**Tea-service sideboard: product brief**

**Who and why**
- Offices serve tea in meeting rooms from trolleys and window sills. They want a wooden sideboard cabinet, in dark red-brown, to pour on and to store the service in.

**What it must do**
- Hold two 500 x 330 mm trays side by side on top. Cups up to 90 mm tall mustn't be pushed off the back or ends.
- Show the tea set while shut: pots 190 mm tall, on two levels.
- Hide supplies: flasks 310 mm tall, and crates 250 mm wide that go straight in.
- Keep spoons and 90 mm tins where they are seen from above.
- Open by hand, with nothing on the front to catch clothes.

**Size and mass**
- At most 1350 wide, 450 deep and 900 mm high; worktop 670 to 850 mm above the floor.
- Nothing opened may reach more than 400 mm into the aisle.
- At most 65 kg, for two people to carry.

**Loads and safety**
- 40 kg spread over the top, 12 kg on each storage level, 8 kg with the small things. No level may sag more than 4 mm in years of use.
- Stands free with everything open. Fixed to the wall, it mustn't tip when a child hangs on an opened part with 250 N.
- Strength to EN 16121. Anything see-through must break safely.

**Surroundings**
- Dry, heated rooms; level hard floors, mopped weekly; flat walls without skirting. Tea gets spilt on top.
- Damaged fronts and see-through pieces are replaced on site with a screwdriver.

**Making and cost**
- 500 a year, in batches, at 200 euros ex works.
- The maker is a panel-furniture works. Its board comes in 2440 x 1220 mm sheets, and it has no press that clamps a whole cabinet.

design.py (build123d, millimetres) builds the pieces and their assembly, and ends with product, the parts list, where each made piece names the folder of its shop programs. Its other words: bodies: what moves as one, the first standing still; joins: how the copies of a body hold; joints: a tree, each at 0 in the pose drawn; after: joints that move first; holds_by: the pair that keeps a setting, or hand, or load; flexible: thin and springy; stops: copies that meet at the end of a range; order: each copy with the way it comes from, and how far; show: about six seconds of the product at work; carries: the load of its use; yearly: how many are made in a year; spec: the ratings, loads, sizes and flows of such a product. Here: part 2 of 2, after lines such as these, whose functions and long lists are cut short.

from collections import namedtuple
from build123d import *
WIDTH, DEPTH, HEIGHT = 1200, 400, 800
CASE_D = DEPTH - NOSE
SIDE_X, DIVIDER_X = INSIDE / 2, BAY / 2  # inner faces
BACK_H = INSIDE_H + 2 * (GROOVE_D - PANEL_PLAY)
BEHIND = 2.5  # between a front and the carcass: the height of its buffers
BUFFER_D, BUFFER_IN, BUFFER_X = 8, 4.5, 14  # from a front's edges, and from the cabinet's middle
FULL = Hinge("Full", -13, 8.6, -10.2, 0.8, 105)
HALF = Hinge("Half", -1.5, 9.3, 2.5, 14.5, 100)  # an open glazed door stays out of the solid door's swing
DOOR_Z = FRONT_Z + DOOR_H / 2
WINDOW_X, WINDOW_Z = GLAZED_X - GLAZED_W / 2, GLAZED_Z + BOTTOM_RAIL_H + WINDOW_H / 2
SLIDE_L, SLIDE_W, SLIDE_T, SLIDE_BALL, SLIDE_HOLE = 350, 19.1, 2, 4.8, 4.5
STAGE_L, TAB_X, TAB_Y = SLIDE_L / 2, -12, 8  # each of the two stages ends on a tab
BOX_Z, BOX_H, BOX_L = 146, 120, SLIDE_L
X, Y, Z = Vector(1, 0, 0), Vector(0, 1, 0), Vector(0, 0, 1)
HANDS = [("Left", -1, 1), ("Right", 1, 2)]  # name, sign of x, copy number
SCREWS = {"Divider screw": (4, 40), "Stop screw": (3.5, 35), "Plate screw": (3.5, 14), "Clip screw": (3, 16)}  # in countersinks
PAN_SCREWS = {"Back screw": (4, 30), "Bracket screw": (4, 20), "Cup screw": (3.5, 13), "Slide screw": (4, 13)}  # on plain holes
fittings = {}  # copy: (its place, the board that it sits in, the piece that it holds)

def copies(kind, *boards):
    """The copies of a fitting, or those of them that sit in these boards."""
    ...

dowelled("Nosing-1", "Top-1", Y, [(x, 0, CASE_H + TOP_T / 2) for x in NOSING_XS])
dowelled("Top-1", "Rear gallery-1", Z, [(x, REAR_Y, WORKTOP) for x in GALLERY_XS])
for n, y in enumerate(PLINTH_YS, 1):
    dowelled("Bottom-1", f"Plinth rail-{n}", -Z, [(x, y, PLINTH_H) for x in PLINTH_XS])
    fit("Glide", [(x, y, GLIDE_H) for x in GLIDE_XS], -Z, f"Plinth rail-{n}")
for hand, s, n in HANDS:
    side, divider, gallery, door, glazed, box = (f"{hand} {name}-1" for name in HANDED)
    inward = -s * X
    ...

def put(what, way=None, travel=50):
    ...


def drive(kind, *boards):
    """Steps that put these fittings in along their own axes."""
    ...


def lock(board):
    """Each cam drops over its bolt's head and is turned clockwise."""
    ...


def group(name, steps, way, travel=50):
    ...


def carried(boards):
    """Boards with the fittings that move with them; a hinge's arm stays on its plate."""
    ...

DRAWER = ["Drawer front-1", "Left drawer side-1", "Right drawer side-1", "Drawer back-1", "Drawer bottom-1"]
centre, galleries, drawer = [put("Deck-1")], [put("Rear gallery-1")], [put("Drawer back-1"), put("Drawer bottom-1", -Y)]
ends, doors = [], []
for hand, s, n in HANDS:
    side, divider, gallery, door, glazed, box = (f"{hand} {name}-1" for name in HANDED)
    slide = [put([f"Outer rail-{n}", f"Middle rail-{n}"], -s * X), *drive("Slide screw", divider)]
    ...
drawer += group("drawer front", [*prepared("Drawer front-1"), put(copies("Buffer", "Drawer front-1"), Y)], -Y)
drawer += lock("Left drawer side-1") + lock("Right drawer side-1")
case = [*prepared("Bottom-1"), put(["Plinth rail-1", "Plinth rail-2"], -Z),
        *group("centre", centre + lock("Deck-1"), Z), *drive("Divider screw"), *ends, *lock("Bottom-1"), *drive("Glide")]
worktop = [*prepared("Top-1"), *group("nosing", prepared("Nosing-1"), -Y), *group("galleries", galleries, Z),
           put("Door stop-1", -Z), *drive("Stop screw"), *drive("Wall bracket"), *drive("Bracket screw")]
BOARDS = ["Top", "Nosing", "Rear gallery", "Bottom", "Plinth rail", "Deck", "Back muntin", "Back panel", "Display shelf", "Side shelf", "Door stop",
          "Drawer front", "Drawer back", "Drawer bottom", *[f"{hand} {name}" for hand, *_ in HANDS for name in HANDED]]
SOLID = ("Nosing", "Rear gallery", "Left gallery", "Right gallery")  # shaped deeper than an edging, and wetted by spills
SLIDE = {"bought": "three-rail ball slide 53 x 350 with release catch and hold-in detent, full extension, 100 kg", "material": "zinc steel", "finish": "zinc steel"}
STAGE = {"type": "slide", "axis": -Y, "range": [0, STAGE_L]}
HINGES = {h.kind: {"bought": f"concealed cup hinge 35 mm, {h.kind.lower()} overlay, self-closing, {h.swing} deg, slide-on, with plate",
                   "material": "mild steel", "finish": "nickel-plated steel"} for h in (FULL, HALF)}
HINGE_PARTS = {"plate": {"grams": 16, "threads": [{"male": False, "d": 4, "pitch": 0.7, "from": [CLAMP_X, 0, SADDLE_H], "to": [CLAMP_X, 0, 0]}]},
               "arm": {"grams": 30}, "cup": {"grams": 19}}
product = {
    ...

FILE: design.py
    "pieces": {
        # Veneer and beech are stained to one colour and lacquered
        **{name: {"folder": name.lower().replace(" ", "_"), "material": "beech" if name in SOLID else "MDF", "finish": "mahogany"} for name in BOARDS},
        **{kind: {"bought": f"WOOD {d}x{length}"} for kind, (d, length) in SCREWS.items()},
        **{kind: {"bought": f"chipboard screw {d} x {length}, low pan head", "material": "zinc steel", "finish": "zinc steel",
                  "threads": [{"male": True, "d": d, "pitch": -0.45 * d, "from": [0, 0, 0], "to": [0, 0, -length]}]} for kind, (d, length) in PAN_SCREWS.items()},
        **{f"{kind} hinge {part}": {**unit, **more} for kind, unit in HINGES.items() for part, more in HINGE_PARTS.items()},
        "Clamp screw": {"bought": "ISO7045 M4x10"},
        # The slides' release levers and hold-in detents are inside them and aren't drawn
        "Outer rail": {**SLIDE, "grams": 460},
        "Middle rail": {**SLIDE, "grams": 410},
        "Inner rail": {**SLIDE, "grams": 270},
        "Slide catch": {**SLIDE, "material": "spring steel", "grams": 2.5, "flexible": True},
        "Dowel": {"bought": "wood dowel 8 x 30, beech, fluted", "material": "beech", "finish": "beech", "grams": 1},
        "Cam bolt": {"bought": "cam connector bolt 34, wood thread, 5 mm hole, for 15 mm cam", "material": "zinc steel", "finish": "zinc steel",
                     "grams": 8.7, "threads": [{"male": True, "d": 6.2, "pitch": -2.2, "from": [0, 0, 0], "to": [0, 0, -11]}]},
        "Cam": {"bought": "cabinet cam fitting 15 x 12, board 16, for bolt 24 or 34, zinc", "material": "zinc", "finish": "zinc", "grams": 7.4},
        "Shelf pin": {"bought": "shelf support pin 5 x 16, steel, 15 kg", "material": "mild steel", "finish": "nickel", "grams": 2.7},
        "Pane": {"bought": "toughened glass pane 185 x 374 x 4, edges ground, corners R3", "material": "glass", "finish": "clear", "grams": 690},
        "Glass clip": {"bought": "glass retainer clip 21 x 12 x 4, screw-on", "material": "PA6", "finish": "brown plastic", "grams": 1},
        "Glass pad": {"bought": "foam glazing pad 6 x 3, adhesive on both faces", "material": "foam", "finish": "black foam", "grams": 0.02},
        # The wall screws and their plugs are chosen on site, to suit the wall
        "Wall bracket": {"bought": "angle bracket 50 x 50 x 40 x 2.5, zinc-plated steel", "material": "zinc steel", "finish": "zinc steel", "grams": 72},
        "Glide": {"bought": "knock-in furniture glide 14 x 4, ribbed stem 5 x 10, 50 kg", "material": "PA6", "finish": "brown plastic", "grams": 0.9},
        "Buffer": {"bought": f"FOOT {BUFFER_D}x{BEHIND}"},
    },
    "bodies": {
        "carcass": ["Bottom-1"],
        **{f"{hand.lower()} door": carried([f"{hand} door-1"]) for hand, *_ in HANDS},
        **{f"{hand.lower()} glazed door": carried([f"{hand} glazed door-1", f"Pane-{n}"]) for hand, _, n in HANDS},
        **{f"{hand.lower()} middle rail": [f"Middle rail-{n}"] for hand, _, n in HANDS},
        "drawer": carried(DRAWER),
    },
    "joins": [
        # The drawer front sits dry on its dowels, and comes off by its cams
        *[[name, board, "glue"] for name in copies("Dowel") for board in fittings[name][1:] if board != "Drawer front-1"],
        ["Nosing-1", "Top-1", "glue"],
        *[[name, fittings[name][1], "glue"] for name in copies("Buffer")],
        *[[name, fittings[name][1], "press"] for name in copies("Glide")],
        *[[pad, other, "glue"] for pad, clip in zip(copies("Glass pad"), copies("Glass clip")) for other in (clip, fittings[pad][2])],
        *[[fittings[name][2], name, "rests"] for name in copies("Shelf pin")],
        *[["Back muntin-1", board, "glue"] for board in ("Bottom-1", "Top-1")],
    ],
    "joints": [
        # A door swings on its hinges' links, and their springs hold it shut: one pivot, held by arm and cup
        *[{"name": f"{hand.lower()} {name}", "type": "hinge", "on": "carcass", "moves": f"{hand.lower()} {name}",
           "at": [s * (face_x - h.pivot), -BEHIND - h.pivot_in, z], "axis": [0, 0, s], "range": [0, h.swing],
           "holds_by": [f"{h.kind} hinge arm-{2 * n}", f"{h.kind} hinge cup-{2 * n}"]}
          for hand, s, n in HANDS
          for name, h, face_x, z in (("door", FULL, SIDE_X, DOOR_Z), ("glazed door", HALF, DIVIDER_X, WINDOW_Z))],
        {"name": "left middle rail", "on": "carcass", "moves": "left middle rail", "at": [-DIVIDER_X + SLIDE_W / 2, 0, BOX_Z], **STAGE},
        {"name": "right middle rail", "on": "carcass", "moves": "right middle rail", "at": [DIVIDER_X - SLIDE_W / 2, 0, BOX_Z], **STAGE,
         "after": {"left middle rail": STAGE_L}},
        {"name": "drawer", "on": "left middle rail", "moves": "drawer", "at": [0, 0, BOX_Z], **STAGE},
    ],
    "stops": [
        *[{"joint": f"{hand.lower()} middle rail", "at": STAGE_L, "between": [f"Middle rail-{n}", f"Outer rail-{n}"]} for hand, _, n in HANDS],
        {"joint": "drawer", "at": STAGE_L, "between": ["Slide catch-1", "Middle rail-1"]},
    ],
    "order": [
        *case,
        put("Back muntin-1", Z, BACK_H), put(["Back panel-1", "Back panel-2"], Z, BACK_H),
        *group("worktop", worktop, Z),
        *[step for hand, *_ in HANDS for upright in ("side", "divider") for step in lock(f"{hand} {upright}-1")],
        *drive("Back screw"), *drive("Shelf pin"),
        {"put": ["Display shelf-1", "Side shelf-1", "Side shelf-2"], "path": [[0, 0, 10], [0, -CASE_D, 0]]},
        *group("drawer", drawer, -Y, CASE_D),
        *doors,
    ],
    "show": [
        {"move": {"left glazed door": HALF.swing, "right glazed door": HALF.swing}, "seconds": 1.2},
        {"move": {"left door": FULL.swing, "right door": FULL.swing}, "seconds": 1.2},
        {"move": {"left middle rail": 150, "right middle rail": 150, "drawer": 150}, "seconds": 1.2},
        {"move": {"left middle rail": 0, "right middle rail": 0, "drawer": 0}, "seconds": 1},
        {"move": {"left door": 0, "right door": 0}, "seconds": 1},
        {"move": {"left glazed door": 0, "right glazed door": 0}, "seconds": 1},
    ],
    "carries": [
        {"on": ["Top-1"], "newtons": 500},
        *[{"on": [name], "newtons": 150} for name in ("Display shelf-1", "Side shelf-1", "Side shelf-2", "Deck-1")],
        {"on": ["Drawer bottom-1"], "newtons": 100},
    ],
    "spec": {"size": [WIDTH, DEPTH, HEIGHT], "grams": 55000},
}
